**Kick-off: wheel-handling robot**

Tyre and wheel shops still move truck and van wheels by hand, and backs suffer. Our dealers ask for a six-axis industrial robot arm on a floor stand, with a powered wheel gripper. We expect to build 600 a year.

**The work**
- Rated payload is 170 kg at the tool flange, gripper included.
- Wheels with tyres are 550 to 750 mm in diameter, 150 to 300 mm wide and up to 90 kg.
- They lie flat in stacks, from pallet height up to 1.5 m. The robot lifts one, can turn it on edge, and sets it down flat.
- Wheels are reached 2.4 m from the swing axis. Stations may stand at any heading round the robot.
- The three main axes reach at least 90°/s, the wrist axes 150°/s.

**The site**
- Concrete floor, rubber dust, 5 to 40 °C, 400 V three-phase from a separate cabinet.
- The stand covers at most 900 x 900 mm of floor. Supply cables and a broom pass beneath it: 150 mm free height.
- Robot, stand and gripper together stay below 1,600 kg, for a 2 t hall crane.

**Safety and service**
- ISO 10218-1 applies. If the control's limits fail, hard stops must catch each main axis at full speed, load and reach.
- Without power, the arm keeps its posture and the gripper keeps its wheel.
- Customers own other tools, so the flange follows ISO 9409-1-125-6-M10.
- A dealer's fitter must be able to change any motor on site without parting a joint.

**Ourselves**
We are machine builders working in batches of about 50. Tools that only make sense for many thousands of pieces are out. Final assembly has two fitters and one crane, so large groups must be finished on the bench.

The designer's answer:

## What a wheel at 2.4 m does to the shoulder

The worst posture is the arm stretched out level. The gripper will weigh about 65 kg, which leaves 105 kg for the wheel. With estimated masses for the links, the shoulder (J2) has to hold

(105 × 2.95 + 65 × 2.7 + 100 × 1.9 + 180 × 1.25 + 295 × 0.5) × 9.81 = 10.3 kNm.

I take a lower arm of 1,195 mm, a forearm of 1,150 mm set 180 mm above the elbow, and a shoulder 385 mm ahead of the swing axis. With J2 at its forward limit of 80°, the wrist centre reaches 385 + 1,195 × sin 80° + 1,164 = 2,726 mm.

## Choices that shape the arm

| Question | Chosen | Rejected, and why |
|---|---|---|
| Help for J2 | Nitrogen spring | Counterweight: 5 kNm at 0.5 m needs 1,000 kg. Steel spring: to rise only from 26.5 to 33 kN over 147 mm within a fork 173 mm wide, it needs about 33 coils of 26 mm wire, 850 mm closed, with 618 mm between its pins |
| Wrist drives | J5 motor in the forearm, J6 motor on the wrist | Shafts from the elbow: they take the 50 mm passage that the wrist's cables need |
| Joint bearings | Each reducer's own main bearings | A second bearing for J2 on the arm's far side: its journal crosses the balancer's path |
| Forearm | Aluminium | Iron: 2.6 times the weight for the same shape, far from the shoulder |
| Swing stop | Lever that swings between two lugs | Fixed post: post and dog block about 12° of the turn |

## A gas spring behind the arm

A 50 mm rod at 135 bar pushes with 26.5 kN. It acts on a pin 170 mm ahead of J2. At 80° forward the gas has shrunk from 1,525 to 1,236 cm³ and has about 170 bar. That is 33 kN on a lever of 164 mm, or 5.5 kNm. By estimate J2's drive keeps 5.1 kNm at most in front, and 5.9 kNm with the arm reaching backward.

Warm and after a fast move, the pressure may reach 216 bar. At the barrel's bore that makes 21.6 × (50² + 40²) / (50² − 40²) = 98 MPa; a disc bursts at 300 bar. If all gas is lost, J2's brake still holds 72 × 171 = 12.3 kNm.

## Six drives

Bought cycloidal reducers and brake motors. Available torque is motor × ratio × 0.8 (0.82 on J2 and J3), capped by the reducer.

| Axis | Needed | Available |
|---|---|---|
| J1 swing | no weight; about 3,100 kg m² to turn | 3.1 kNm, 7.8 peak |
| J2 shoulder | 5.9 kNm | 48 Nm × 171: 6.7 |
| J3 elbow | 3.5 kNm | 35 Nm × 171: 4.9 |
| J4 roll | 0.9 kNm | 14.3 Nm × 88: 1.0 |
| J5 bend | 0.9 kNm | 8.6 Nm × 139: 0.95 |
| J6 turn | 0.3 kNm, for about 20 kg m² to full speed in 0.3 s | 8.6 Nm × 89: 0.6 |

J1 and J4 use hollow reducers, driven from the side by spur gears, so that cables pass through the middle. The two long pinions get a bearing beside their teeth, to spare the motor shafts. J5 has a toothed belt, because its motor lies across the forearm, behind the joint.

The balancer pushes 202 mm beside the middle of J2's bearings: 42.4 × 0.202 = 8.6 kNm of tilt. J1's peak torque brings 6.0 more, against 15 allowed.

## Stops that yield once

At full speed J1 brings ½ × 3,100 × 2.0² = 6.2 kJ. The dog under the turret throws the lever against a lug, and its nose then bends. The root is 45 mm thick and 40 wide: 45 × 40² / 4 × 390 MPa = 7 kNm, which over 65° takes 8 kJ. On J2 and J3, mild steel cups fold at about 100 kN. The long one takes 6.2 kJ over 62 mm, the short one 2.1 kJ over 21 mm. Polyurethane buffers take gentle contact, and the yielding pieces are changed after a crash.

The cups' strokes set two ends of the arm's range. With 5 mm of buffer, the long cup takes 16.1° of J2 at a radius of 238 mm, and the fork meets the balancer at 65° backward: the stop stands at 46°. At 61° it would catch the full load only from about half speed. The short cup takes 6.6° of J3 at 226 mm, and past 75° the wrist can strike the lower arm: the folded stop stands at 65°. At 80° the wrist could strike first.

## Cables past the joints

Three sockets at the base bring motor power, wrist power and encoder lines. The bundle lies in one slack turn in the base, 1.5 m between its ties, so J1 twists it by 180 / 1.5 = 120° a metre. It rises through the swing tube in an acetal liner, climbs the arm in a sleeve with 730 mm free over the elbow, and enters the forearm through J4. The gripper's loop allows J6 only ±180°.

## Holding a tyre by its tread

A screw with left and right threads closes both jaws: π × 2.4 × 3 × 0.8 / 0.005 = 3.6 kN each, rated 3.5. At a friction of 0.5 the two pads hold 3.5 kN, against 0.9 kN for a 90 kg wheel. Pad centres lie 295 mm below the screw, so the two carriages of a jaw share 3.5 × 0.295 = 1.0 kNm; each may take 1.2. With posts 40 mm shorter, the gripper's cable loop would lie on every tyre wider than about 260 mm. The ribbed pads have a shallow V, which centres the wheel and carries it on edge.

A folded steel cover shuts in the screw's belt and both pulleys. The end plate closes its back, and reaches below the beams for that, where the large pulley stands out.

## Pieces at 600 a year

| Pieces | Material | Process, and what it asks |
|---|---|---|
| Base, turret, lower arm, elbow, wrist, bearing blocks | ductile iron | Sand casting: mostly 1.5° draft, 3 to 6 mm stock on milled faces, windows to hold and empty cores |
| Forearm | aluminium A356 | Sand casting, T6 |
| Gears, pinions | case-hardening steel 16MnCr5 | Hobbed, hardened, bores ground; keyways of the motor pinions end in a relief groove |
| Tool flange, cable tubes, seal ring, balancer barrel and cap | steel C45 | Turned; cones lead into the shaft seals |
| Balancer rod | hardened shaft steel | Drilled in its soft core, threaded, chromed |
| Stop lever, lever pivot, balancer pin | alloy steel 42CrMo4 | Milled or turned |
| Stop dog; crush cups | S355; S235 | Plasma-cut; turned |
| Stand, brackets, connector plate, jaw straps, cover of the gripper's belt | mild steel S235 | Sawn or laser-cut; welded, or bent |
| Gripper's frame and jaws, cover of J5's belt | aluminium 6061-T6 | Bar and plate, milled or cut |

Sand patterns suit batches of 50. Welding the turret instead would mean closing a box section round a thick ring, and relieving its stresses before machining.

Motors, reducers, bearings, seals, belts, rails and the ball screw are bought.

## Bench groups and service

Base and turret are joined on the bench by J1's reducer, then set on the anchored stand. Swing motor, lower arm, empty balancer, elbow and finished forearm with wrist follow. The gripper hangs on its adapter by eight screws from above. The balancer is charged last, and vented before its pin is drawn.

The arm's motors come off their flanges with their pinions or gears. On J5 the belt cover opens first, and the motor's pulley comes off together with the belt. The gripper's motor leaves its pulley first, which is wider than the hole for the shaft; the cover over this belt comes off for that, by four screws. The brakes are in the motors, so the arm is propped beforehand. Gauge pins in reamed holes restore each axis's zero.

## Check against the brief

| Target | Verdict |
|---|---|
| 170 kg payload | Held within every drive's rating, but J5 only just, with 0.9 of 0.95 kNm on estimated masses: wrist and gripper to be weighed, and a larger J5 drive if they are heavier; the tilt on J5's and J6's bearings, and full-speed work, to be tested |
| 2.4 m reach, stacks to 1.5 m | Met: over the top wheel √(2.36² − 1.05²) + 0.385 = 2.5 m, and more lower down |
| Any heading | Met: 360° |
| 90 and 150°/s | Met: 105 and 170°/s at the slowest axes |
| Wheels | Diameter met: pads open to 838 mm. Turning on edge met: it takes 90° of J4's 200°. Width met with J6 at zero: the top of a 300 mm tyre lies 363 − 150 = 213 mm below the flange, and the gripper's cable loop hangs down to about 193 mm. How the loop hangs over J6's ±180° is to be tried |
| Stand 900 mm, 150 mm beneath | Met: 768 and 207 mm. The pull on its eight M16 anchors is still to be worked out, with the floor's strength from the buyer |
| 1,600 kg | 1,305 kg estimated; to be weighed |
| Hard stops | Met by calculation with the drives cut: J1 brings 6.2 of 8 kJ, J2 with the falling arm 3.8 + 1.5 = 5.3 of 6.2, J3 0.9 + 0.3 = 1.2 of 2.1, and the cups have room to fold; to be tested. At peak torque the drives would add over 2 kJ on J1, 4.6 on J2 and 1.4 on J3, too much: a separate limit switch on each of these axes, not in the model yet, must cut them first, or the stops must grow |
| ISO 10218-1 | Stops as above, and every belt runs under a cover; to be tested with the cabinet |
| Holding without power | J2 met by calculation; other brakes to be tested |
| 40 °C, rubber dust | Balancer at 72% of its burst disc; the gripper's screw lies open to dust, and needs bellows if its nuts let it in; both to be tested. At 5 °C the gas pushes 5% less, and J2 holds 5.4 of 6.7 kNm in front, and 6.0 with the arm reaching backward |
| ISO flange, 400 V | Met: six M10 on 125 mm, 160 h8, 80 H7, dowel hole 10 H7; 400 V motors |
| Motor change | Met, with the arm propped |

Weak spots that stay open until the control's limits are set and tried:
- J2's bearings reach 14.6 of 15 kNm, partly on estimated masses. If the weighed links bring more, J1's acceleration must come down.
- J4's take about 2.8 of 3.9 kNm at rest, so the control limits acceleration there.
- With the gripper drawn in close, its jaws can strike the lower arm as J6 turns, so the control must bar J6 from that.

design.py (build123d, millimetres) builds the pieces and their assembly, and ends with product, the parts list, where each made piece names the folder of its shop programs. Part 1 of 5:

FILE: design.py
"""Six-axis handling robot, 170 kg class, on its riser, with a servo gripper for road wheels."""

import math
from collections import namedtuple
from functools import cache

from build123d import *


# ---------------------------------------------------------------- axes
RISER_H = 330
SHOULDER_OUT, SHOULDER_UP = 385, 635
ARM_L = 1195
ELBOW_UP = 180
FOREARM_L = 1150
FLANGE_OUT = 225
SWING, LEAN, DIP = 142.5, 33, 7  # the posture as drawn; with 3 degrees more of lean, the gripper's jaws strike the lower arm as J6 turns
# The ranges from each axis's own zero: arm away from the connector box, lower arm upright, forearm square to it, flange along the forearm.
J1_RANGE, J2_RANGE, J3_RANGE, J4_RANGE, J5_RANGE, J6_RANGE = (-180, 180), (-45, 80), (-95, 65), (-200, 200), (-125, 125), (-360, 360)
# J2 ends at -45 and J3 at 65, so that the cups of their stops can fold: at -65 the fork meets the balancer, and past 75 cheek and wrist can strike the lower arm.
OVERRUN = 1  # degrees from the end of a range to its stop

BASE = Pos(0, 0, RISER_H)
TURRET = BASE * Rot(0, 0, SWING)  # on every link: x forward, y to the left, z up
ARM = TURRET * Pos(SHOULDER_OUT, 0, SHOULDER_UP) * Rot(0, -LEAN, 0)
ELBOW = ARM * Pos(0, 0, ARM_L) * Rot(0, LEAN + DIP, 0)
FOREARM = ELBOW * Pos(0, 0, ELBOW_UP)
WRIST = FOREARM * Pos(FOREARM_L, 0, 0) * Rot(0, -DIP, 0)
TOOL = WRIST * Pos(0, 0, -FLANGE_OUT)

STOCK, DRAFTED_STOCK = 3, 5.5  # on cast faces that are milled; the second at the parting, where a face has draft
DRAFT = 1.5
EDGE_BREAK = 0.3  # on cut edges that a hand meets: with the chamfer mill on large pieces, by tumbling on small ones
FIT, WIDE_FIT = 0.04, 0.03  # off the diameter of a spigot that slips into its bore; the second on bought motors and reducers, h7 in H7: their seats are gauged, and brought to size by the cutter's offset
PRESS, PIN_PRESS, RING_PRESS = 0.09, 0.015, 0.012  # tubes, m6 dowels, and the k5 seat of a bearing's inner ring; outer rings slide in H7 bores
TAKE_UP = 2  # a belt's motor slides this far each way in its slots
END_ROOM = 0.5  # behind the bearing on a wrist reducer's input shaft: the reducer locates the shaft, and the bearing floats
DOWEL_ROOM = 1  # each way along a dowel's slot, which fits it only across
PITCH = {3: 0.5, 4: 0.7, 5: 0.8, 6: 1, 8: 1.25, 10: 1.5, 12: 1.75, 16: 2, 20: 2.5, 50: 1.5}
CLEAR = {3: 3.4, 4: 4.5, 5: 5.5, 6: 6.6, 8: 9, 10: 11, 12: 13.5, 16: 17.5, 20: 22}
CLAMP_HOLE = 6.8  # takes the screws that hold a casting or the riser on the machine's table
PLUG_D, GALLERY_PLUG_D = 10, 16  # grease plugs, M10, and M16 on the long gallery in the base
GAUGE_D = 8  # at each axis's zero a gauge pin slides into two reamed holes, one in each link, and the encoder is set there


# ---------------------------------------------------------------- ways of drawing
# A point across an axis names the other two coordinates in their order: (y, z), (x, z) or (x, y). A third number rounds that corner.
def polar(r, angle, about=(0, 0)):
    return about[0] + r * math.cos(math.radians(angle)), about[1] + r * math.sin(math.radians(angle))


def circle(r, count, first=0, about=(0, 0)):
    return [polar(r, first + 360 * k / count, about) for k in range(count)]


def corners(u, v, about=(0, 0), r=0):
    return [(about[0] + a * u, about[1] + b * v, r)[: 3 if r else 2] for a, b in ((1, 1), (-1, 1), (-1, -1), (1, -1))]


def slot(d, about, across=False):
    """For a screw of a belt's motor: along the first axis, or across it."""
    sizes = (CLEAR[d] / 2 + TAKE_UP, CLEAR[d] / 2)
    return corners(*sizes[:: -1 if across else 1], about, math.ceil(d / 2))


def dowel_slot(d, about, across=False):
    """Along the first axis, or across it."""
    sizes = (d / 2 + DOWEL_ROOM, d / 2)
    return corners(*sizes[:: -1 if across else 1], about, d / 2 - 0.5)


def both_sides(half):
    """An outline from its half on the plus side of the first axis."""
    return [*half, *[(p[0], -p[1], *p[2:]) for p in half[::-1] if p[1]]]


def spot(way, level, point=(0, 0)):
    xyz = list(point[:2])
    xyz.insert("XYZ".index(way[-1]), level)
    return Vector(xyz)


def facing(way, level, point=(0, 0)):
    """The plane at that level which looks along way, such as "-Y"."""
    return Plane(spot(way, level, point), x_dir=(0, 1, 0) if way[-1] == "X" else (1, 0, 0), z_dir=spot(way, -1 if way[0] == "-" else 1))


def anticlockwise(points):
    return points if sum(a[0] * b[1] - a[1] * b[0] for a, b in zip(points, [*points[1:], points[0]])) > 0 else points[::-1]


def outline(points):
    with BuildSketch() as sketch:
        Polygon(*[p[:2] for p in anticlockwise(points)], align=None)
        for x, y, r in (p for p in points if len(p) > 2):
            fillet(sketch.vertices().sort_by_distance((x, y, 0))[0], r)
    return sketch.sketch


def prism(points, axis, start, end, draft=0, edge=0):
    """The outline at start, drawn out to end with draft and a rounded far edge."""
    plane = facing(("+" if end > start else "-") + axis, start)
    flat = [(*tuple(plane.to_local_coords(spot(axis, start, p)))[:2], *p[2:]) for p in points]
    with BuildPart() as body:
        extrude(outline(flat), amount=abs(end - start), dir=(0, 0, 1), taper=draft)
        if edge:
            fillet(body.faces().sort_by(Axis.Z)[-1].edges(), edge)
    return body.part.moved(plane.location)


def turned(profile, axis="Z", about=(0, 0)):
    """A profile of (radius, level), revolved."""
    with BuildPart() as body:
        with BuildSketch(Plane.XZ):
            add(outline(profile))
        revolve(axis=Axis.Z)
    return body.part.moved(facing("+" + axis, 0, about).location)


def rod(r, start, end, axis="Z", about=(0, 0), far_r=None):
    return turned([(0, start), (r, start), (far_r or r, end), (0, end)], axis, about)


# What the machines cut. Each is entered from way, and is measured from level.
Seat = namedtuple("Seat", "name way level d depth at over lead island", defaults=(0, [(0, 0)], 12, 0, 0))  # round face, pocket or bore
Flat = namedtuple("Flat", "name way level outline over", defaults=(12,))  # face or pocket with an outline
Holes = namedtuple("Holes", "name way level d depth at tap ream over frame", defaults=(0, False, 0.5, Location()))  # tap: the thread's length


def tapped(name, way, level, d, length, at, **more):
    return Holes(name, way, level, d, length + 3 * PITCH[d], at, length, **more)


def gauge_hole(way, level, depth, at):
    return Holes("zero gauge", way, level, GAUGE_D, depth, [at], ream=True, over=2)


def tap_drill(d):
    return {8: 6.8, 12: 10.2, 36: 34}.get(d) or d - PITCH[d]


def cutters(feature):
    """The room that a feature takes out of its piece, a solid for each place."""
    f = feature
    if isinstance(f, Flat):
        return [prism(f.outline, f.way[1], f.level, f.level + (f.over if f.way[0] == "+" else -f.over))]
    r = f.d / 2
    if isinstance(f, Seat):
        mouth = [(r, -f.lead), (r + f.lead, 0), (r + f.lead, f.over)] if f.lead else [(r, f.over)]
        tool = turned([(f.island / 2, -f.depth), (r, -f.depth), *mouth, (f.island / 2, f.over)])
        return [tool.moved(facing(f.way, f.level, p).location) for p in f.at]
    core = tap_drill(f.d) / 2 if f.tap else r
    thread = [(core, -f.tap), (r, -f.tap)] if 0 < f.tap < f.depth else [(r, -f.depth)] if f.tap else []
    tool = turned([(0, -f.depth - 0.6 * core), (core, -f.depth), *thread, (r, f.over), (0, f.over)])
    return [tool.moved(f.frame * facing(f.way, f.level, p).location) for p in f.at]


def machine(features):
    """Cuts the features out of the part that is being built."""
    if features:
        add([cutter for feature in features for cutter in cutters(feature)], mode=Mode.SUBTRACT)


# ---------------------------------------------------------------- motors and reducers, as sold
Motor = namedtuple("Motor", "name side pilot pcd screw flange shaft shaft_l key length cap kg")
SWING_MOTOR = Motor("AC servo motor 180, 4.4 kW 28 Nm 400 V, 3000 rpm at most, with 24 V brake, absolute encoder and thermal protector", 180, 114.3, 200, 12, 20, 35, 60, (10, 8, 45), 255, 36, 28)
MAIN_MOTOR = Motor("AC servo motor 180, 5.5 kW 35 Nm 400 V, 3000 rpm at most, with 24 V brake, absolute encoder and thermal protector", 180, 114.3, 200, 12, 20, 35, 60, (10, 8, 45), 310, 36, 36)
SHOULDER_MOTOR = MAIN_MOTOR._replace(name="AC servo motor 180, 7.5 kW 48 Nm 400 V, 3000 rpm at most, with 24 V brake of 72 Nm, absolute encoder and thermal protector", length=320, kg=40)
ROLL_MOTOR = Motor("AC servo motor 130, 3 kW 14.3 Nm 400 V, 3000 rpm at most, with 24 V brake, absolute encoder and thermal protector", 130, 110, 145, 8, 14, 22, 50, (6, 6, 32), 290, 38, 15)
WRIST_MOTOR = Motor("AC servo motor 130, 1.8 kW 8.6 Nm 400 V, 4000 rpm at most, with 24 V brake, absolute encoder and thermal protector", 130, 110, 145, 8, 14, 19, 40, (6, 6, 25), 205, 32, 9.5)
GRIP_MOTOR = Motor("AC servo motor 80, 750 W 2.4 Nm 400 V, 3000 rpm, with 24 V brake, absolute encoder and thermal protector", 80, 70, 90, 5, 10, 19, 52, (6, 6, 25), 160, 26, 3.6)
PILOT_L = 5

# Levels run from the output face toward the motor: where the case's nose, flange and spigot begin, where it ends, and where the carrier ends.
# Each name gives the rated torque, and up to J4 the tilting moment that the main bearings allow in running; in an emergency stop they bear twice that.
Reducer = namedtuple("Reducer", "name levels nose flange spigot carrier bore case_screw case_at case_tapped bolts through kg")
BOLT_GROUPS = (90, 210, 330)
MAIN_BOLTS = {12: [polar(118, g + 11.8 * k) for g in BOLT_GROUPS for k in range(-4, 5)], 16: [polar(91, g + 20 * k) for g in BOLT_GROUPS for k in (-1, 0, 1)]}
J1_DRIVE_AT = 262.5  # heading of the swing motor on the turret
J1_REDUCER = Reducer("hollow cycloidal reducer 456 mm, 36:1, 3136 Nm, tilt 20 kNm", (14, 57, 114, 126, 124), 192, 228, 185, 160, 67, 12, circle(205, 24), False, {16: circle(125, 16, 11.25)}, False, 92)
J2_REDUCER = Reducer("cycloidal reducer 395 mm, 171:1, 7000 Nm, tilt 15 kNm, through-bolted", (7, 48, 88, 163, 170), 167, 197.5, 170, 150, 29, 12, circle(184, 30), True, MAIN_BOLTS, True, 100)
J3_REDUCER = Reducer("cycloidal reducer 370 mm, 171:1, 4900 Nm, tilt 11 kNm, tapped carrier", (7, 48, 88, 128, 135), 158, 185, 158, 140, 29, 12, circle(171, 30), False, MAIN_BOLTS, False, 57)
J4_REDUCER = Reducer("hollow cycloidal reducer 260 mm, 36.75:1, 1176 Nm, tilt 3.9 kNm", (5, 47, 75, 103, 107), 104, 130, 103, 92, 40, 10, circle(119, 14), False, {10: circle(72, 12)}, True, 20)
J5_REDUCER = Reducer("cycloidal reducer 200 mm, 111:1, 1000 Nm, with input shaft", (5, 23, 50, 65, 67), 82, 100, 80, 70, 12, 8, circle(91, 12), True, {10: circle(52, 12, 15)}, True, 11.5)
J6_REDUCER = Reducer("cycloidal reducer 186 mm, 51:1, 600 Nm, with input shaft", (2, 22, 46, 72, 76), 75, 93, 73, 64, 12, 8, circle(84, 16, 11.25), False, {8: circle(50, 12, 15)}, False, 9)
RATIO = {"J1": 36, "J2": 171, "J3": 171, "J4": 36.75, "J5": 111, "J6": 51}

Mesh = namedtuple("Mesh", "module pinion wheel")
J1_MESH, J4_MESH, J6_MESH = Mesh(2.5, 24, 104), Mesh(2, 40, 96), Mesh(1.5, 24, 42)
Bearing = namedtuple("Bearing", "number d outer w")
J1_PINION_BEARING, J4_PINION_BEARING = Bearing(6910, 50, 72, 12), Bearing(6005, 25, 47, 12)  # beside the teeth of the long pinions
J5_INPUT_BEARING, J6_INPUT_BEARING, SCREW_BEARING = Bearing(6004, 20, 42, 12), Bearing(6002, 15, 32, 9), Bearing(6204, 20, 47, 14)


def centres(mesh):
    return mesh.module * (mesh.pinion + mesh.wheel) / 2


def motor_holes(motor, about=(0, 0)):
    return circle(motor.pcd / 2, 4, 45, about)


# ---------------------------------------------------------------- base
FOOT, FOOT_R, FOOT_T, FOOT_RELIEF = 700, 55, 30, 6
PAD, PAD_T, PAD_SEAT = 165, 41, 38  # the foot's corner pads
FOOT_BOLTS = [*corners(305, 232), *corners(232, 305)]
FOOT_DOWELS, FOOT_DOWEL_D = [(-298, -298), (298, 298)], 16
FOOT_SLOT = [(*polar(across, 135, polar(along, 45, FOOT_DOWELS[1])), r) for along, across, r in dowel_slot(FOOT_DOWEL_D, (0, 0))]  # the far dowel's slot points at the near one
LIFTING_EYES = corners(268, 268)
NECK_TOP, DECK_TOP, DECK_UNDER, J1_FACE = 240, 193, 158, 186
BASE_CONE = [(0, FOOT_RELIEF), (307, FOOT_RELIEF), (305, 64, 20), (238, 175, 60), (235, NECK_TOP + STOCK), (0, NECK_TOP + STOCK)]
BASE_NECK = [(0, DECK_TOP), (216, DECK_TOP, 8), (218, NECK_TOP + 9), (0, NECK_TOP + 9)]
BASE_ROOM = [(0, -40), (285, -40), (291, FOOT_RELIEF), (290, 60, 10), (228, DECK_UNDER - STOCK, 20), (42, DECK_UNDER - STOCK), (42, DECK_TOP), (38, 235), (0, 235)]
BOX_TOP, BOX_WALL, BOX_BACK, BOX_SLOPE = 207, 13, 492, 9.5
BOX_PLAN = both_sides([(120, 180), (310, 180, 12), (357, 233, 12), (BOX_BACK + 10, 233)])
BOX_ROOM = both_sides([(248, 162, 15), (316, 162, 20), (363, 215, 10), (BOX_BACK + 10, 215)])
PANEL = Pos(BOX_BACK, 0, 0) * Rot(0, -BOX_SLOPE, 0)  # the box's sloping back lies on this frame's x = 0
PANEL_UP, PANEL_W, PANEL_H = 108, 420, 186
PANEL_WINDOW = corners(180, 64, (0, PANEL_UP), 15)
PANEL_SCREWS = [(y, PANEL_UP + z) for y in (-196, -65, 65, 196) for z in (-79, 79)]
LEVER_PIVOT, LEVER_SEAT, LEVER_BOSS_R, LEVER_BOSS_UNDER = (415, 0), 210, 35, 162
PIVOT_SHANK, PIVOT_THREAD = (40, 18), (36, 26)  # diameter and length
ROOF_SLAB, ROOF_SLAB_UNDER = corners(50, 145, (375, 0), 20), 184  # the roof is thicker under the stop
LUG_FACE, LUG_BUFFER_AT, LUG_DRAFT = 76, (356, 223), 3
LUG_FACES = [(way, Pos(0, side * LUG_FACE, LUG_BUFFER_AT[1]) * Rot(-side * LUG_DRAFT, 0, 0)) for way, side in (("-Y", 1), ("+Y", -1))]
LUG_FOOT, LUG_HEAD = ((LUG_FACE + (z - LUG_BUFFER_AT[1]) * math.tan(math.radians(LUG_DRAFT)), z) for z in (BOX_TOP - 5, NECK_TOP))
STOP_LUG = [LUG_FOOT, (138, BOX_TOP - 5), (106, NECK_TOP, 4), (*LUG_HEAD, 3)]
STOP_LUG_RECESS = corners(27, 25, (374, 122), 4)  # between the lug's two gussets
J1_GAUGE_R, J1_GAUGE_AT = 288, 222  # on the turret
BASE_GAUGE = polar(J1_GAUGE_R, J1_GAUGE_AT - 180)
J1_OUTLET, OUTLET_UP, OUTLET_FACE = (0, 92), 172, 264  # the old grease leaves under the reducer, and through a gallery in the deck
TUBE1_D, TUBE1_SEAT = 100, 166
FLOOR_SCREWS = [*corners(42, 224, (420, 0)), (483.5, 0)]  # of the sheet that shuts the box where it overhangs the riser
EARTH_AT, EARTH_SEAT, BONDING_AT, BONDING_SEAT = (385, -108), 176, (-160, -326), FOOT_T - 2  # under the box's roof, and on the foot; both seats are milled and kept free of paint
BASE_BRACKET_AT = (0, 200)  # under the deck
TRAY_R, TRAY_T, TRAY_SEAT, TRAY_SCREW_R = 283, 2, 14, 272  # the sheet that shuts the cone, and on which the cables' loop lies
TRAY_SCREWS = circle(TRAY_SCREW_R, 4, 45)
ROOF_SCREWS = [(279, -90), (279, -45)]  # they shut two spare fixing holes
BRACKET_SPAN, BRACKET_HOLE = 17, 16  # the screws of a harness bracket: from its middle, and from the end of its foot
BASE_CLAMPS = [(-120, -328), (120, -328), (-120, 328), (120, 328)]
BASE_CUTS = [
    *[Flat("corner pad", "-Z", 0, corners(PAD / 2 + 12, PAD / 2 + 12, p, 11), 5) for p in corners((FOOT - PAD) / 2, (FOOT - PAD) / 2)],
    Seat("seat of the carrier screws", "-Z", DECK_UNDER, 290, island=210, over=5),
    Seat("top of the neck", "+Z", NECK_TOP, 500, island=410, over=5),
    Seat("carrier seat", "+Z", DECK_TOP, 2 * J1_REDUCER.carrier, DECK_TOP - J1_FACE, lead=1, over=2),
    Seat("seat of the cable tube", "+Z", J1_FACE, TUBE1_D, J1_FACE - TUBE1_SEAT, lead=1, over=2),
    Seat("bolt seats", "+Z", PAD_SEAT, 42, at=FOOT_BOLTS, over=5),
    Seat("lever seat", "+Z", LEVER_SEAT, 2 * LEVER_BOSS_R + 6, at=[LEVER_PIVOT], over=5),
    Seat("seat of the lever's pivot", "+Z", LEVER_SEAT, *PIVOT_SHANK, [LEVER_PIVOT], 1, 1),
    Seat("earth seat", "-Z", EARTH_SEAT, 34, at=[EARTH_AT], over=5),
    Seat("bonding seat", "+Z", BONDING_SEAT, 26, at=[BONDING_AT], over=4),
    Flat("slot for the far dowel", "-Z", PAD_T + 0.5, FOOT_SLOT, PAD_T + 1),
]
BASE_HOLES = [
    Holes("foot bolts", "+Z", PAD_SEAT, CLEAR[20], PAD_SEAT + 1, FOOT_BOLTS),
    Holes("near dowel", "+Z", PAD_T, FOOT_DOWEL_D, PAD_T + 1, FOOT_DOWELS[:1], ream=True),
    Holes("carrier screws", "+Z", J1_FACE, CLEAR[16], J1_FACE - DECK_UNDER + 1, J1_REDUCER.bolts[16]),
    Holes("lever pivot", "+Z", LEVER_SEAT - PIVOT_SHANK[1], PIVOT_THREAD[0], 35, [LEVER_PIVOT], 35),
    *[Holes("lug buffers", way, side * 23, 8, 26, [(LUG_BUFFER_AT[0], 0)], 26, frame=face) for (_, face), way, side in zip(LUG_FACES, ("+Y", "-Y"), (1, -1))],
    Holes("roof screws", "+Z", BOX_TOP, 6, BOX_WALL + 3, ROOF_SCREWS, BOX_WALL + 3),
    Holes("lifting eyes", "+Z", PAD_T, 16, PAD_T + 4, LIFTING_EYES, PAD_T + 4),
    gauge_hole("+Z", NECK_TOP, 16, BASE_GAUGE),
    Holes("outlet gallery", "+Y", OUTLET_FACE, GALLERY_PLUG_D, OUTLET_FACE - J1_OUTLET[1] + 6, [(0, OUTLET_UP)], 15, over=2),
    Holes("way to the outlet", "+Z", J1_FACE, 8, J1_FACE - OUTLET_UP - 2, [J1_OUTLET]),
    Holes("panel screws", "+X", 0, 6, BOX_WALL + 3, PANEL_SCREWS, BOX_WALL + 3, frame=PANEL),
    Holes("earth screw", "+Z", BONDING_SEAT, 8, BONDING_SEAT - FOOT_RELIEF + 3, [BONDING_AT], BONDING_SEAT - FOOT_RELIEF + 3),
    tapped("inner earth screw", "-Z", EARTH_SEAT, 8, 16, [EARTH_AT]),
    tapped("floor screws", "-Z", FOOT_RELIEF, 5, 9, FLOOR_SCREWS),
    tapped("tray screws", "-Z", TRAY_SEAT, 5, 10, TRAY_SCREWS),
    tapped("bundle's bracket screws", "-Z", DECK_UNDER - STOCK, 6, 10, [(BASE_BRACKET_AT[0] + x, BASE_BRACKET_AT[1] - BRACKET_HOLE) for x in (-BRACKET_SPAN, BRACKET_SPAN)]),
]
BASE_CLAMPING = [Holes("clamping holes", "+Z", FOOT_T, CLAMP_HOLE, FOOT_T - FOOT_RELIEF + 1, BASE_CLAMPS)]


def behind_panel(x):
    return prism(corners(400, 400), "X", x, x + 300).moved(PANEL)


@cache
def base_core():
    with BuildPart() as core:
        add(prism(BOX_ROOM, "Z", FOOT_RELIEF, BOX_TOP - BOX_WALL, DRAFT, 8))
        add(prism(BOX_ROOM, "Z", FOOT_RELIEF, -40, 5))
        add(behind_panel(-BOX_WALL), mode=Mode.SUBTRACT)
        add(prism(ROOF_SLAB, "Z", BOX_TOP, ROOF_SLAB_UNDER, 5), mode=Mode.SUBTRACT)
        add(prism(corners(2 * LEVER_BOSS_R, LEVER_BOSS_R + 1, (LEVER_PIVOT[0] + LEVER_BOSS_R - 1, 0), LEVER_BOSS_R), "Z", BOX_TOP, LEVER_BOSS_UNDER, 3), mode=Mode.SUBTRACT)
        add(rod(15, BOX_TOP, EARTH_SEAT - STOCK, about=EARTH_AT, far_r=13), mode=Mode.SUBTRACT)
        add(prism(corners(140, 72, (0, 70), 25), "X", 200, 300))  # the way from the box into the cone
        add(prism(corners(70, 145, (250, 0)), "Z", FOOT_RELIEF, -40, 5))
        add(turned(BASE_ROOM))
        with PolarLocations(0, len(TRAY_SCREWS), 45):
            add(prism(corners(18, 12, (TRAY_SCREW_R + 8, 0), 8), "Z", TRAY_SEAT, PAD_T), mode=Mode.SUBTRACT)
        add(prism(PANEL_WINDOW, "X", -BOX_WALL - 5, 5).moved(PANEL))
    return core.part


@cache
def base_casting():
    with BuildPart() as base:
        add(prism(BOX_PLAN, "Z", FOOT_RELIEF, BOX_TOP, DRAFT, 6))
        add(behind_panel(0), mode=Mode.SUBTRACT)
        add(prism(corners(FOOT / 2 - 1, FOOT / 2 - 1, r=FOOT_R), "Z", FOOT_RELIEF, FOOT_T, DRAFT, 3))
        pad = [(FOOT / 2, FOOT / 2, FOOT_R), (FOOT / 2 - PAD, FOOT / 2, 5), (FOOT / 2 - PAD, FOOT / 2 - PAD + 55, 5), (FOOT / 2 - PAD + 55, FOOT / 2 - PAD, 5), (FOOT / 2, FOOT / 2 - PAD, 5)]
        with PolarLocations(0, 4):
            add(prism(pad, "Z", FOOT_RELIEF, PAD_T, DRAFT, 3))
            add(prism(pad, "Z", FOOT_RELIEF, -STOCK, 3))
        add(turned(BASE_CONE))
        add(turned(BASE_NECK), mode=Mode.SUBTRACT)
        for side in (1, -1):  # the lugs that catch the stop lever
            add(prism([(side * p[0], *p[1:]) for p in STOP_LUG], "X", 320, 430) & prism(corners(44, 70, (374, side * 110), 6), "Z", BOX_TOP - 6, 255, 5))
            add(prism([(x, side * y, r) for x, y, r in STOP_LUG_RECESS], "Z", NECK_TOP + 1, BOX_TOP, 3), mode=Mode.SUBTRACT)
        add(rod(21, FOOT_T - 2, NECK_TOP, about=BASE_GAUGE, far_r=15))
        add(prism(corners(20, 30, (0, OUTLET_FACE - 28.5), 5), "Z", 110, OUTLET_UP + 19, DRAFT, 3))
        add(rod(LEVER_BOSS_R + 1, BOX_TOP - 5, LEVER_SEAT + STOCK, about=LEVER_PIVOT, far_r=LEVER_BOSS_R))
        add(base_core(), mode=Mode.SUBTRACT)
    return base.part


def make_base():
    with BuildPart() as base:
        add(base_casting())
        machine(BASE_CLAMPING + BASE_CUTS + BASE_HOLES)
    return base.part


# ---------------------------------------------------------------- turret
DISC_UNDER, DISC_LIP, DISC_TOP, DOME_TOP = J1_FACE + J1_REDUCER.levels[2], 315, 355, 385
DISC_R = 303
TURRET_DISC = [(0, DISC_UNDER - STOCK), (DISC_R, DISC_UNDER - STOCK), (DISC_R - 0.5, DISC_LIP), (285, 323, 8), (283, DISC_TOP, 6), (176, DISC_TOP + 2, 20), (154, DOME_TOP, 20), (0, DOME_TOP)]
TURRET_GROOVE = [(228, 290), (262, 290), (258, 338, 8), (232, 338, 8)]
TURRET_ROOM = [(0, 250), (176, 250), (182, DISC_UNDER - STOCK), (181, 320, 6), (143, 338, 10), (139, 363, 8), (48, 363), (48, DOME_TOP + 1), (0, DOME_TOP + 1)]
TUBE1_SEAL = 366  # the lip seal's open side
J1_MOTOR_AT, J1_MOTOR_FACE = polar(centres(J1_MESH), J1_DRIVE_AT), 508
J1_MOTOR_FLANGE = corners(91, 91, J1_MOTOR_AT, 14)
PEDESTAL = [(0, 340), (100, 340), (100, DISC_TOP + 3), (56, 385, 30), (54, 450, 25), (88, 486), (0, 486)]
PINION1_SEAT = (364, 380)
PINION1_ROOM = [(0, 318), (38, 318, 6), (38, 358), *[(J1_PINION_BEARING.outer / 2 - STOCK, z) for z in PINION1_SEAT], (38, 386), (38, 456), (54, 478), (54, J1_MOTOR_FACE + STOCK + 1), (0, J1_MOTOR_FACE + STOCK + 1)]
POST_FACE, POST_TOP = -158, 603
OUTER_CHEEK_PLAN = [(-167, 246, 8), (-167, 163, 8), (-98, 163, 8), (-98, 210, 12), (168, 210, 8), (168, 246, 8)]
OUTER_CHEEK_SIDE = [(-180, 300), (-180, POST_TOP), (-30, POST_TOP, 260), (161, 468, 30), (175, 300)]
HARNESS_WINDOW = corners(62, 36, (88, 416), 30)
INNER_CHEEK_POCKET = [(-143, 420, 8), (-143, 586, 10), (28, 586, 8), (28, 552, 8), (-109, 552, 30), (-109, 420, 8)]
INNER_CHEEK_SIDE = [(POST_FACE + 2, 345), (POST_FACE + 2, 373), (POST_FACE - STOCK, 376), (POST_FACE - STOCK, POST_TOP, 5), (52, POST_TOP), (52, 535), (-92, 535, 45), (-92, 345)]
INNER_CHEEK_Y = (-42, 62)
HAUNCH = [(48, -44, 40, 533, 604), (80, -66, -8, 520, 612), (112, -114, -54, 490, 636), (160, -156, -82, 440, 672), (215, -176, -95, 400, 715)]  # x, right, left, bottom, top
J2_FACE = 0  # output face of the shoulder reducer
RING_IN, RING_STEP, RING_OUT, RING_R, UPRIGHT_OUT = J2_FACE - J2_REDUCER.levels[2], J2_FACE - 180, J2_FACE - 230, 204, -191
J2_AT = (SHOULDER_OUT, SHOULDER_UP)
SHOULDER_SCREWS = [(J2_AT[0] + x, J2_AT[1] + z) for x, z in J2_REDUCER.case_at]
UPRIGHT_SIDE = [(95, 340), (235, 340), (300, 420, 120), (470, 462), (SHOULDER_OUT, SHOULDER_UP), (205, 700), (165, 610, 80), (105, 560, 40)]
UPRIGHT_ROOM = [(128, 378, 12), (228, 378, 12), (274, 436, 12), (200, 502, 40), (180, 602, 8), (134, 540, 12)]  # the swing twists the upright, so it is a closed box
UPRIGHT_ROOM_Y = (RING_IN - 26, UPRIGHT_OUT + 18)
UPRIGHT_WINDOWS = [(22, (172, 420)), (15, (164, 515))]  # radius and place; through them its core is held and emptied
UPRIGHT_TOE = [(-76, 345), (-96, 420), (-170, 420), (-170, 345)]  # its foot spreads inward, and forward to the disc's rim
UPRIGHT_TOE_PLAN = [(130, -70), (258, -70), (258, -112), (216, -180), (130, -180)]
SCREW_ROOM = [(280, 380), (520, 380), (520, 760), (150, 760), (150, 690), (240, 655), (330, 490)]  # beside the ring the upright is set back for the case screws
J2_STOP_ANGLE, J3_STOP_ANGLE, J2_STOP_R, J3_STOP_R = 29.5, 15, 238, 226  # from a stop block's middle to the face of each buffer, and the blocks' radii
J2_STOP_AT, J3_STOP_AT = 68.5, 243.5  # the blocks' headings on the lower arm
J2_STOPS = (J2_STOP_AT - J2_RANGE[0] + J2_STOP_ANGLE + OVERRUN, J2_STOP_AT - J2_RANGE[1] - J2_STOP_ANGLE - OVERRUN)  # headings of the faces that catch the buffers
J2_LUG_RECESS, J2_LUG_GUSSETS = ((232, 7), (280, 7), (280, 15), (232, 15)), (-140, -100)  # radius and angle from the rear lug's face, between its two gussets
J2_GAUGE_R, J2_GAUGE_AT, J2_EAR = 215, 5, (-108, -148)
BALANCER_Y, TRUNNION_AT, BLOCK_SPAN, BLOCK_BOLT = 115, (-189, 481), 175, 90
BLOCK_YS = (BALANCER_Y - BLOCK_SPAN / 2, BALANCER_Y + BLOCK_SPAN / 2)
BLOCK_BOLTS = [(y, TRUNNION_AT[1] + z) for y in BLOCK_YS for z in (-BLOCK_BOLT, BLOCK_BOLT)]
CHEEK_PAD = 247  # the harness bracket's seat
BRACKET_SCREWS = [(-12, 382), (-12, 424)]
CHEEK_CAPS = [(-44, 537), (-87, 539)]
DOG_R, DOG_WING = 275, 20
DOG_SCREWS = [polar(DOG_R, side * DOG_WING + a) for side in (-1, 1) for a in (-5, 5)]
DOG_DOWELS = [polar(DOG_R, side * DOG_WING) for side in (-1, 1)]
LIP_TAB, LIP_TAB_AT = both_sides([(290, 36), (326, 12, 5)]), 199.5
DOME_BRACKET_AT = (102, 0)  # holds the bundle above the cable tube
BRIDGE_AT, BRIDGE_SEAT, BRIDGE_SPAN = (160, 156), 360, 42  # holds the bundle down where the balancer swings over it
BRIDGE_SCREWS = [(BRIDGE_AT[0] + x, BRIDGE_AT[1]) for x in (-BRIDGE_SPAN, BRIDGE_SPAN)]
TURRET_CLAMPS = [polar(245, a) for a in (12, 30, 180, 225)]
TURRET_CUTS = [
    Seat("case face", "-Z", DISC_UNDER, 660, island=350, over=5),
    Seat("case spigot", "-Z", DISC_UNDER, 2 * J1_REDUCER.spigot, 14, lead=1, over=1, island=300),
    Seat("seal bore", "-Z", 363, TUBE1_D + 20, TUBE1_SEAL + 12 - 363, lead=1, over=2),
    Seat("way of the cable tube", "-Z", TUBE1_SEAL + 12, TUBE1_D + 4, 9, over=1),
    Flat("swing motor face", "+Z", J1_MOTOR_FACE, corners(93, 103, (J1_MOTOR_AT[0], J1_MOTOR_AT[1] - 10), 11), 5),
    Seat("swing motor pilot", "+Z", J1_MOTOR_FACE, SWING_MOTOR.pilot, 9, [J1_MOTOR_AT], 1, 1),
    Seat("seat of the pinion's bearing", "+Z", PINION1_SEAT[1] + 4, J1_PINION_BEARING.outer, PINION1_SEAT[1] - PINION1_SEAT[0] + 8, [J1_MOTOR_AT], 1),
    Seat("shoulder case face", "+Y", RING_IN, 2 * RING_R + 2, at=[J2_AT], over=5),
    Seat("shoulder case spigot", "+Y", RING_IN, 2 * J2_REDUCER.spigot, J2_REDUCER.levels[3] - J2_REDUCER.levels[2] + 2, [J2_AT], 1, 1),
    Flat("harness bracket seat", "+Y", CHEEK_PAD, corners(32, 49, (-12, 407), 11), 6),
    Seat("shoulder motor face", "-Y", RING_OUT, 334, at=[J2_AT], over=5),
    Seat("seats of the case screws", "-Y", RING_STEP, 20, at=SHOULDER_SCREWS, over=5),
    Seat("shoulder motor pilot", "-Y", RING_OUT, SHOULDER_MOTOR.pilot, 30, [J2_AT], 1, 1),
    *[Flat("bearing block seat", "-X", POST_FACE, corners(w, h, (y, POST_TOP + 12 - h), 11), 12) for y, w, h in ((10, 64, 121.5), (204, 54, 126))],
]
TURRET_HOLES = [
    tapped("swing case screws", "-Z", DISC_UNDER, 12, 26, J1_REDUCER.case_at),
    tapped("stop dog screws", "-Z", DISC_UNDER, 12, 20, DOG_SCREWS),
    Holes("stop dog dowels", "-Z", DISC_UNDER, 16, 20, DOG_DOWELS, ream=True),
    gauge_hole("+Z", DISC_TOP + 4, DISC_TOP + 5 - DISC_UNDER, polar(J1_GAUGE_R, J1_GAUGE_AT)),
    gauge_hole("-Y", J2_EAR[1], J2_EAR[0] - J2_EAR[1] + 1, polar(J2_GAUGE_R, J2_GAUGE_AT, J2_AT)),
    tapped("bridge screws", "+Z", BRIDGE_SEAT, 6, 10, BRIDGE_SCREWS),
    Holes("swing motor screws", "+Z", J1_MOTOR_FACE, 12, 28, motor_holes(SWING_MOTOR, J1_MOTOR_AT), 28),
    Holes("shoulder case screws", "+Y", RING_IN, CLEAR[12], RING_IN - RING_STEP + 1, SHOULDER_SCREWS),
    tapped("shoulder motor screws", "-Y", RING_OUT, 12, 18, motor_holes(SHOULDER_MOTOR, J2_AT)),
    tapped("bearing block screws", "-X", POST_FACE, 16, 34, BLOCK_BOLTS),
    tapped("harness bracket screws", "+Y", CHEEK_PAD, 8, 16, BRACKET_SCREWS),
    tapped("bundle's bracket screws", "+Z", DOME_TOP, 6, 10, [(DOME_BRACKET_AT[0] - BRACKET_HOLE, y) for y in (-BRACKET_SPAN, BRACKET_SPAN)]),
    Holes("lifting holes", "+Y", 242, 16, 34, CHEEK_CAPS, 34, over=2),
    Holes("swing grease inlet and vent", "+Z", DOME_TOP, PLUG_D, 27, [(105, -55), (-60, 100)], 13),
    Holes("shoulder grease ports", "-Y", RING_OUT, PLUG_D, 32, [polar(112, a, J2_AT) for a in (90, 270)], 13),
]
TURRET_CLAMPING = [Holes("clamping holes", "+Z", DISC_TOP + 1, CLAMP_HOLE, 22, TURRET_CLAMPS, over=2)]


def stop_lug(face, way, stop_r, about=(0, 0)):
    """The side of a lug on a ring; it stands from the heading of its face, anticlockwise (way 1) or clockwise."""
    return [polar(stop_r - 56, face, about), (*polar(stop_r + 29, face, about), 6), (*polar(stop_r + 21, face + way * 10, about), 10), polar(stop_r - 56, face + way * 24, about)]


def drum_room(reducer, face, floor_r):
    """The room in a drum for a main reducer's spigot and screw heads, and for the motor's pilot."""
    wall, deep = reducer.spigot - STOCK, reducer.levels[3] - reducer.levels[2] + 2
    return [(r, face - d, *c) for r, d, *c in [(0, -STOCK - 1), (wall, -STOCK - 1), (wall - 2, deep), (floor_r, deep + 38, 10), (54, deep + 38), (53, deep + 70), (0, deep + 70)]]


@cache
def turret_core():
    with BuildPart() as core:
        add(turned(TURRET_ROOM))
        add(turned(PINION1_ROOM, about=J1_MOTOR_AT))
    return core.part


@cache
def upright_core():
    middle = sum(UPRIGHT_ROOM_Y) / 2
    with BuildPart() as core:
        add([prism(UPRIGHT_ROOM, "Y", middle, y, edge=7) for y in UPRIGHT_ROOM_Y])
        add([rod(r, middle, RING_OUT, "Y", at, r - 2) for r, at in UPRIGHT_WINDOWS])
    return core.part


@cache
def turret_casting():
    with BuildPart() as turret:
        add(turned(TURRET_DISC))
        add(prism(LIP_TAB, "Z", DISC_UNDER - STOCK, DISC_LIP - 1, DRAFT).moved(Rot(0, 0, LIP_TAB_AT)))
        add(prism(corners(90, 15, (0, 379)), "X", POST_FACE + 2, POST_FACE - 30), mode=Mode.SUBTRACT)  # room for the inner bearing block
        add(prism(OUTER_CHEEK_PLAN, "Z", DISC_LIP - 3, POST_TOP + 10, 1.2) & prism(OUTER_CHEEK_SIDE, "Y", 150, 260))
        add(prism(corners(20, 42, (-12, 403), 8), "Y", 230, CHEEK_PAD + STOCK))
        add(prism(HARNESS_WINDOW, "Y", 200, 260), mode=Mode.SUBTRACT)
        with BuildPart() as cheek:
            add(prism(INNER_CHEEK_SIDE, "Y", *INNER_CHEEK_Y))
            fillet(cheek.edges().group_by(Axis.Z)[-1].filter_by(Axis.X), 4)
            add(prism(INNER_CHEEK_POCKET, "Y", INNER_CHEEK_Y[0], 2, edge=6), mode=Mode.SUBTRACT)
        add(prism(corners(11, 60, (-139, BALANCER_Y)), "Z", 345, 416, DRAFT, 4))  # the web between the cheeks
        loft([facing("+X", x) * outline(corners((y1 - y0) / 2, (z1 - z0) / 2, ((y0 + y1) / 2, (z0 + z1) / 2), 10)) for x, y0, y1, z0, z1 in HAUNCH])
        add(prism(UPRIGHT_SIDE, "Y", RING_IN - 4, UPRIGHT_OUT))
        add(prism(UPRIGHT_TOE, "X", 0, DISC_R) & prism(UPRIGHT_TOE_PLAN, "Z", DISC_UNDER, SHOULDER_UP))
        add([rod(RING_R - 8, RING_STEP - STOCK + 1, RING_OUT, "Y", J2_AT), prism(SCREW_ROOM, "Y", RING_STEP - STOCK + 1, RING_OUT)], mode=Mode.SUBTRACT)
        add(turned([(0, RING_OUT - STOCK), (162, RING_OUT - STOCK, 8), (171, RING_STEP - STOCK), (RING_R, RING_STEP - STOCK, 6), (RING_R, RING_IN + STOCK, 6), (0, RING_IN + STOCK)], "Y", J2_AT))
        for face, way in zip(J2_STOPS, (1, -1)):
            add(prism(stop_lug(face, way, J2_STOP_R, J2_AT), "Y", RING_STEP - STOCK, -55, edge=4) - rod(RING_R + 3, RING_IN - 2, 0, "Y", J2_AT))
        add(prism([(*polar(r, J2_STOPS[0] + a, J2_AT), 4) for r, a in J2_LUG_RECESS], "Y", *J2_LUG_GUSSETS), mode=Mode.SUBTRACT)
        add(prism(corners(18, 14, (J2_GAUGE_R - 5, 0), 5), "Y", *J2_EAR).moved(Pos(SHOULDER_OUT, 0, SHOULDER_UP) * Rot(0, -J2_GAUGE_AT, 0)))
        add(upright_core(), mode=Mode.SUBTRACT)
        add(turned(drum_room(J2_REDUCER, RING_IN, 136), "Y", J2_AT), mode=Mode.SUBTRACT)
        add(turned(PEDESTAL, about=J1_MOTOR_AT))
        add(prism(J1_MOTOR_FLANGE, "Z", 484, J1_MOTOR_FACE + STOCK))
        add(prism(corners(14, 16, (J1_GAUGE_R - 2, 0), 4), "Z", DISC_LIP - 3, DISC_TOP + 4, DRAFT, 3).moved(Rot(0, 0, J1_GAUGE_AT)))  # boss for the zero gauge
        add(prism(corners(BRIDGE_SPAN + 14, 15, BRIDGE_AT, 5), "Z", DISC_TOP - 4, BRIDGE_SEAT, 5))
        add(turned(TURRET_GROOVE), mode=Mode.SUBTRACT)
        add(turret_core(), mode=Mode.SUBTRACT)
    return turret.part


def make_turret():
    with BuildPart() as turret:
        add(turret_casting())
        machine(TURRET_CLAMPING + TURRET_CUTS + TURRET_HOLES)
    return turret.part


# ---------------------------------------------------------------- lower arm
ARM_PARTING, ARM_WALL, ARM_BEVEL = 155, 13, 24
ARM_ROWS = [  # height, front, back, back at the outer bevel, inner side, outer side, bevel at the inner front
    (15, 224, -180, -172, -38, 262, 14), (110, 226, -172, -158, -38, 278, 14), (205, 217, -150, -126, -33, 289, 16), (300, 200, -126, -98, -18, 295, 20),
    (400, 186, -111, -80, 14, 294, 24), (500, 171, -104, -75, 44, 289, 30), (600, 156, -103, -76, 61, 278, 36), (700, 146, -113, -89, 74, 262, 44),
    (800, 149, -131, -113, 89, 247, 48), (900, 159, -149, -134, 101, 235, 46), (1000, 169, -163, -148, 103, 226, 44), (1100, 174, -172, -161, 103, 217, 40),
    (ARM_L, 175, -175, -168, 103, 206, 30),
]
J3_AT, J3_FACE, HEAD_IN, HEAD_OUT, HEAD_R, RECESS_FLOOR = (0, ARM_L), 130, 100, 210, 181, 170
ARM_HEAD = [(0, HEAD_IN), (HEAD_R - 2, HEAD_IN, 4), (HEAD_R, ARM_PARTING), (HEAD_R - 2, HEAD_OUT, 10), (0, HEAD_OUT)]
ARM_RECESS = [(0, RECESS_FLOOR + STOCK), (150, RECESS_FLOOR + STOCK, 8), (166, 240), (0, 240)]
FORK_IN, FORK_OUT, SKIRT = 55, 228, -45
ARM_DISC = [(0, SKIRT), (186, SKIRT, 4), (189, FORK_IN + 1, 5), (0, FORK_IN + 1)]
FORK_ROOF, FORK_SLOPE = (235, 75), 33.5
CHEEK_TRIM = [(118, -80), (112, 12), (48, 112, 80), (6, 180, 50), (-60, 218, 60), (-135, 236, 30), (-240, 300), (-240, -80)]
PIN_AT, PIN_D, PIN_BOSS_IN, PIN_BOSS_OUT, PIN_SEAT, PIN_FLOOR = (170, 15), 40, 200, 268, 248, 18
PIN_SCREWS = circle(30, 3, 30, PIN_AT)
ARM_PADS = [((38, 228), 298), ((32, 835), 254)]  # where the harness is tied, and the pad's height
ARM_PAD, ARM_PAD_H, ARM_PAD_DRAFT = (26, 52, 10), 20, 5  # at the pad's root: half its width and length, and its corners
CLAMP_SCREWS = 36  # from the pad's middle, along the arm
ARM_STOPS = [(J2_STOP_AT, polar(J2_STOP_R, J2_STOP_AT), -42), (J3_STOP_AT, polar(J3_STOP_R, J3_STOP_AT, J3_AT), 96)]  # heading, place and seat of each stop block
STOP_BOSS_R, STOP_BOSS_H = 39, 64
TENON_D, TENON_L, STOP_SPAN = 48, 26, 13  # a block's tenon takes the blow, and its two screws hold its foot down
J3_GAUGE_R, J3_GAUGE_AT, J3_GAUGE_FACE = 197, 233, 98
ARM_GAUGE = polar(J3_GAUGE_R, J3_GAUGE_AT, J3_AT)
ARM_CAPS = [(190, 461), (190, 496)]
NAME_PAD, NAME_PAD_FACE = (150, 175), 292


def at_elbow(points):
    return [(x, ARM_L + z) for x, z in points]


ARM_CUTS = [
    Seat("shoulder carrier seat", "-Y", J2_FACE - 4, 2 * J2_REDUCER.carrier, 4, lead=1, over=2),
    Seat("elbow carrier seat", "-Y", J3_FACE - 4, 2 * J3_REDUCER.carrier, 4, [J3_AT], 2, 1),
    *[Seat("stop block seat", "-Y", level, 84, at=[at], over=5) for _, at, level in ARM_STOPS],
    *[Seat("stop block socket", "-Y", level, TENON_D, TENON_L + 1, [at], 1, 0.5) for _, at, level in ARM_STOPS],
    Seat("floor of the recess", "+Y", RECESS_FLOOR, 280, at=[J3_AT], over=5),
    *[Seat(f"counterbores M{d}", "+Y", RECESS_FLOOR, 1.5 * d + 2, d - 3, at_elbow(at), 1) for d, at in MAIN_BOLTS.items()],
    Seat("seat of the pin's head", "+Y", PIN_BOSS_OUT, 78, PIN_BOSS_OUT - PIN_SEAT, [PIN_AT], 8),
    *[Flat("harness pad", "+Y", level, corners(36, 62, at, 11), 5) for at, level in ARM_PADS],
]

ARM_HOLES = [
    *[tapped(f"shoulder carrier screws M{d}", "-Y", J2_FACE, d, 34, at) for d, at in MAIN_BOLTS.items()],
    *[Holes(f"elbow carrier screws M{d}", "-Y", J3_FACE, CLEAR[d], RECESS_FLOOR - J3_FACE + 1, at_elbow(at)) for d, at in MAIN_BOLTS.items()],
    Holes("elbow grease ports", "+Y", RECESS_FLOOR, PLUG_D, 44, at_elbow([polar(90, 49), polar(90, 255)]), 13),
    Holes("shoulder grease port", "+Y", FORK_IN + 1, PLUG_D, 60, [polar(124, 270)], 13),
    Holes("balancer pin", "+Y", PIN_SEAT, PIN_D, PIN_SEAT - PIN_FLOOR, [PIN_AT], ream=True),
    tapped("pin screws", "+Y", PIN_SEAT, 6, 14, PIN_SCREWS),
    Holes("vent behind the pin", "+X", PIN_AT[0] + 59, 5, 42, [(PIN_FLOOR + 3, PIN_AT[1])]),
    *[tapped("stop block screws", "-Y", level + TENON_L + 1, 12, 23, circle(STOP_SPAN, 2, heading, at)) for heading, at, level in ARM_STOPS],
    gauge_hole("-Y", SKIRT + 3, 16, polar(J2_GAUGE_R, J2_GAUGE_AT)),
    gauge_hole("-Y", J3_GAUGE_FACE, 16, ARM_GAUGE),
    tapped("name plate screws", "+Y", NAME_PAD_FACE, 4, 6, corners(14, 30, NAME_PAD)),
    *[tapped("harness clamp screws", "+Y", level, 6, 11, [(x, z - CLAMP_SCREWS), (x, z + CLAMP_SCREWS)]) for (x, z), level in ARM_PADS],
    Holes("lifting holes", "-X", -102, 16, 26, ARM_CAPS, 26),
]


def arm_section(z, front, back, bevel_back, inner, outer, bevel_in, wall=0):
    front, back, bevel_back, inner, outer = front - wall, back + wall, bevel_back + wall, inner + wall, outer - wall
    lean, bevel, bevel_in = math.tan(math.radians(2.5)), ARM_BEVEL - wall / 2, bevel_in - wall / 2
    front_out, front_in, back_in = front - lean * (outer - ARM_PARTING), front - lean * (ARM_PARTING - inner), back + lean * (ARM_PARTING - inner)
    points = [(front, ARM_PARTING + wall / 2), (front_out, outer - bevel, 8), (front_out - bevel, outer, 8), (bevel_back + bevel, outer, 8), (bevel_back, outer - bevel, 8),
              (back, ARM_PARTING), (back_in, inner + 12, 6), (back_in + 12, inner, 6), (front_in - 1.5 * bevel_in, inner, 6), (front_in, inner + bevel_in, 6)]
    return Plane.XY.offset(z) * outline(points)


def fork_room(wall=0):
    """The slot in the arm's foot in which the balancer swings."""
    arch = [(FORK_IN - wall, wall, 50), (FORK_OUT + 20 * wall, wall, 60), (FORK_OUT + 20 * wall, -500), (FORK_IN - wall, -500)]
    return prism(arch, "X", 80, -600).moved(Pos(FORK_ROOF[0], 0, FORK_ROOF[1]) * Rot(0, FORK_SLOPE, 0))


@cache
def arm_core():
    with BuildPart() as core:
        loft([arm_section(*row, wall=ARM_WALL) for row in ARM_ROWS[1:-1]])
        add(prism(corners(300, 400), "Z", 1070, ARM_L), mode=Mode.SUBTRACT)
        add(fork_room(ARM_WALL), mode=Mode.SUBTRACT)
        add([rod(HEAD_R + 7, -60, FORK_IN + 20, "Y"), rod(HEAD_R - 1, 60, 260, "Y", J3_AT)], mode=Mode.SUBTRACT)
        add(prism(corners(16, 26, (194, 6), 8), "Z", 80, 120))
        add(rod(22, 20, FORK_IN + 20, "Y", (-90, 205)))  # the windows through which the core is held and emptied
        add(prism(corners(62, 17, (38, 189), 10), "Z", 985, 1085) - rod(HEAD_R + 60, 0, RECESS_FLOOR + 6, "Y", J3_AT))
    return core.part


@cache
def arm_casting():
    with BuildPart() as arm:
        loft([arm_section(*row) for row in ARM_ROWS])
        add(fork_room(), mode=Mode.SUBTRACT)
        add(prism(CHEEK_TRIM, "Y", 100, 320), mode=Mode.SUBTRACT)
        add(turned(ARM_DISC, "Y"))
        add(turned([(0, SKIRT + 3), (56, SKIRT + 3, 5), (59, FORK_IN + 2, 4), (0, FORK_IN + 2)], "Y", PIN_AT))
        add(turned([(0, PIN_BOSS_IN), (61, PIN_BOSS_IN, 4), (59, PIN_BOSS_OUT, 8), (0, PIN_BOSS_OUT)], "Y", PIN_AT))
        add(turned(ARM_HEAD, "Y", J3_AT))
        add(turned(ARM_RECESS, "Y", J3_AT), mode=Mode.SUBTRACT)
        for nose, about, floor, rim in ((J2_REDUCER.nose, (0, 0), J2_FACE - 4, SKIRT - 5), (J3_REDUCER.nose, J3_AT, J3_FACE - 4, HEAD_IN - 8)):  # room for the reducers' noses
            add(turned([(0, floor), (nose + 5, floor, 3), (nose + 7, rim), (0, rim)], "Y", about), mode=Mode.SUBTRACT)
        add([arm_core(), rod(13, 15, FORK_IN + 10, "Y", PIN_AT)], mode=Mode.SUBTRACT)
        for at, level in ARM_PADS:
            add(prism(corners(*ARM_PAD[:2], at, ARM_PAD[2]), "Y", level - ARM_PAD_H, level + STOCK, ARM_PAD_DRAFT))
        for _, at, level in ARM_STOPS:
            add(turned([(0, level - STOCK), (STOP_BOSS_R, level - STOCK), (STOP_BOSS_R + 2, level + TENON_L), (26, level + STOP_BOSS_H, 8), (0, level + STOP_BOSS_H)], "Y", at))
        add(rod(13, J3_GAUGE_FACE + 26, J3_GAUGE_FACE, "Y", ARM_GAUGE, 11))
        add(prism(corners(8, 38, (-94, 478), 6), "Y", 158, 210, 1.2, 3))  # boss of the lifting holes
        add(prism(corners(24, 42, NAME_PAD, 6), "Y", 274, NAME_PAD_FACE, 5, 2))
    return arm.part


def make_lower_arm():
    with BuildPart() as arm:
        add(arm_casting())
        machine(ARM_CUTS + ARM_HOLES)
    return arm.part


# ---------------------------------------------------------------- elbow housing
DRUM_IN, DRUM_OUT, DRUM_R = J3_FACE - J3_REDUCER.levels[2], J3_FACE - 195, 187
ELBOW_DRUM = [(0, DRUM_OUT - STOCK), (DRUM_R - 2, DRUM_OUT - STOCK, 8), (DRUM_R, 0), (DRUM_R - 1.2, DRUM_IN + STOCK), (0, DRUM_IN + STOCK)]
ELBOW_SIDE = [(-102, 120), (-102, 216, 20), (60, 344, 25), (165, 340, 30), (215, 296, 20), (235, 100), (120, 60)]
ELBOW_LEFT, ELBOW_RIGHT = 96, -63
ELBOW_ROOM = [(-70, 222, 6), (66, 327, 15), (162, 322, 15), (162, 120), (0, 120)]
J4_AT, J4_FACE = (0, ELBOW_UP), 335
J4_SEAT, J4_BACK, J4_WALL = J4_FACE - J4_REDUCER.levels[2], 182, 162
J4_DRIVE_AT, J4_MOTOR_FACE = 170, 30
J4_MOTOR_AT = polar(centres(J4_MESH), J4_DRIVE_AT, J4_AT)
TUBE4_D = 60
J3_STOPS = (J3_STOP_AT + J3_RANGE[0] - J3_STOP_ANGLE - OVERRUN, J3_STOP_AT + J3_RANGE[1] + J3_STOP_ANGLE)  # folded, the forearm is close to the lower arm: the only overrun is the lug's draft
LUG_POCKET = [(*polar(r, J3_STOPS[0] - a), 3) for r, a in ((200, 4), (236, 3.5), (200, 14))]
J4_GAUGE_R, PINION4_FLOOR = 119, 213
ELBOW_WINDOW = [(82, 300, 20), (46, 318, 12), (-28, 250, 14), (-4, 214, 14), (40, 232, 20)]
LID_SLOPE = math.degrees(math.atan2(344 - 216, 60 + 102))
LID = Pos(-21, 0, 280) * Rot(0, -LID_SLOPE, 0)  # the sloping back lies on this frame's z = 0
LID_SCREWS = corners(58, 36, (0, 14))
GROMMET_AT, GROMMET_D = (112, 297), 50  # the cables of the elbow and roll motors leave here; their plugs pass the hole before the slit grommet goes in
ELBOW_BRACKET_AT = (96, 190)
LIFTING_RIB, LIFTING_RIB_AT = (18, 22), (128, 349)  # half its width and height, and its middle
ELBOW_BRACKET_SCREWS = [(ELBOW_BRACKET_AT[0] + x, ELBOW_BRACKET_AT[1] + BRACKET_HOLE) for x in (-BRACKET_SPAN, BRACKET_SPAN)]
ELBOW_CLAMPS = [(-22, 356), (30, 356), (72, 356)]
ELBOW_CUTS = [
    Seat("elbow case face", "+Y", DRUM_IN, 2 * DRUM_R + 1, over=5),
    Seat("elbow case spigot", "+Y", DRUM_IN, 2 * J3_REDUCER.spigot, 42, lead=1, over=1),
    Seat("elbow motor face", "-Y", DRUM_OUT, 262, over=5),
    Seat("elbow motor pilot", "-Y", DRUM_OUT, MAIN_MOTOR.pilot, 30, lead=1, over=1),
    Seat("roll case face", "+X", J4_SEAT, 276, at=[J4_AT], over=9),
    Seat("roll case spigot", "+X", J4_SEAT, 2 * J4_REDUCER.spigot, 30, [J4_AT], 1, 1),
    Seat("seal bore", "+X", J4_BACK, TUBE4_D + 20, 9, [J4_AT], 2, 1),
    Seat("way of the cable tube", "+X", J4_BACK - 9, TUBE4_D + 4, 13, [J4_AT], 1),
    Flat("roll motor face", "-X", J4_MOTOR_FACE, corners(68, 84, (J4_MOTOR_AT[0] - 2.5, J4_MOTOR_AT[1]), 11), 9),
    Seat("roll motor pilot", "-X", J4_MOTOR_FACE, ROLL_MOTOR.pilot, 8, [J4_MOTOR_AT], 1, 1),
    Seat("seat of the pinion's bearing", "-X", PINION4_FLOOR, J4_PINION_BEARING.outer, J4_PINION_BEARING.w + 2, [J4_MOTOR_AT], 1),
]
ELBOW_HOLES = [
    tapped("elbow case screws", "+Y", DRUM_IN, 12, 24, J3_REDUCER.case_at),
    tapped("elbow motor screws", "-Y", DRUM_OUT, 12, 18, motor_holes(MAIN_MOTOR)),
    tapped("roll case screws", "+X", J4_SEAT, 10, 21, [(y, ELBOW_UP + z) for y, z in J4_REDUCER.case_at]),
    tapped("roll motor screws", "-X", J4_MOTOR_FACE, 8, 15, motor_holes(ROLL_MOTOR, J4_MOTOR_AT)),
    tapped("harness bracket screws", "+Y", ELBOW_LEFT, 6, 10, ELBOW_BRACKET_SCREWS),
    Holes("grommet's hole", "-Y", ELBOW_RIGHT, GROMMET_D, 14, [GROMMET_AT]),
    gauge_hole("-Y", -48, 53, polar(J3_GAUGE_R, J3_GAUGE_AT)),
    gauge_hole("+X", J4_SEAT, 16, (0, ELBOW_UP + J4_GAUGE_R)),
    Holes("lid screws", "+Z", 0, 5, 18, LID_SCREWS, 18, frame=LID, over=2),
    Holes("roll grease inlet and vent", "-Y", J4_MOTOR_AT[0] - 60, PLUG_D, 19, [(x, J4_MOTOR_AT[1]) for x in (90, 170)], 12, over=2),
]
ELBOW_CLAMPING = [Holes("clamping holes", "+X", 150, CLAMP_HOLE, 44, ELBOW_CLAMPS)]


def parted(points, axis, low, high, edge=0):
    """A drafted body on both sides of the parting, which lies at 0."""
    return prism(points, axis, 0, high, DRAFT, edge) + prism(points, axis, 0, low, DRAFT, edge)


@cache
def elbow_core():
    with BuildPart() as core:
        add(prism(ELBOW_ROOM, "Y", ELBOW_RIGHT + 13, ELBOW_LEFT - 13))
        add(rod(DRUM_R + 15, -100, 100, "Y"), mode=Mode.SUBTRACT)
        add(prism(ELBOW_WINDOW, "Y", 60, ELBOW_LEFT + 1))
        add(prism(corners(44, 26, (0, 14), 10), "Z", -24, 2).moved(LID))
        add(turned([(0, 150), (28, 150), (28, J4_BACK), (100, J4_BACK, 3), (100, J4_SEAT + 10), (0, J4_SEAT + 10)], "X", J4_AT))
        add(turned([(0, J4_MOTOR_FACE - 10), (52, J4_MOTOR_FACE - 10), (52, J4_MOTOR_FACE + 10), (46, J4_MOTOR_FACE + 16), (46, PINION4_FLOOR, 2), (0, PINION4_FLOOR)], "X", J4_MOTOR_AT))
    return core.part


@cache
def elbow_casting():
    y, z = J4_MOTOR_AT
    with BuildPart() as elbow:
        add(parted(ELBOW_SIDE, "Y", ELBOW_RIGHT, ELBOW_LEFT, 6))
        add(rod(J4_REDUCER.flange + 1, 140, 300, "X", J4_AT) & parted(corners(58, 160, (J4_SEAT + DRAFTED_STOCK - 58, ELBOW_UP)), "Y", -140, 140))
        add(parted(corners(*LIFTING_RIB, LIFTING_RIB_AT, 8), "Y", -42, 90, 4))
        for face, way in zip(J3_STOPS, (-1, 1)):
            add(parted(stop_lug(face, way, J3_STOP_R), "Y", -20, 80, 4))
        add(prism(LUG_POCKET, "Y", 81, 70, 5), mode=Mode.SUBTRACT)
        add(rod(DRUM_R + 1, DRUM_IN + STOCK - 1, 140, "Y", far_r=DRUM_R + 3.5), mode=Mode.SUBTRACT)
        add(turned(ELBOW_DRUM, "Y"))
        add(parted([polar(175, J3_GAUGE_AT - 8), *[(*polar(J3_GAUGE_R + 11, J3_GAUGE_AT + a), 4) for a in (-3, 3)], polar(175, J3_GAUGE_AT + 8)], "Y", -48, 4))  # boss for the zero gauge
        lobe = [(-20, z - 64), (y - 60, z - 59.5, 59), (y - 60, z + 59.5, 59), (-20, z + 64)]
        add(prism(lobe, "X", J4_MOTOR_FACE + 10, 260) & prism(corners(110, 90, (J4_MOTOR_FACE + 105, z)), "Y", 0, y - 70, DRAFT))
        add(prism(corners(17, 71, (J4_MOTOR_FACE + 9, z)), "Y", -30, y - 67, DRAFT, 5))
        add(turned(drum_room(J3_REDUCER, DRUM_IN, 150), "Y"), mode=Mode.SUBTRACT)
        add(elbow_core(), mode=Mode.SUBTRACT)
    return elbow.part
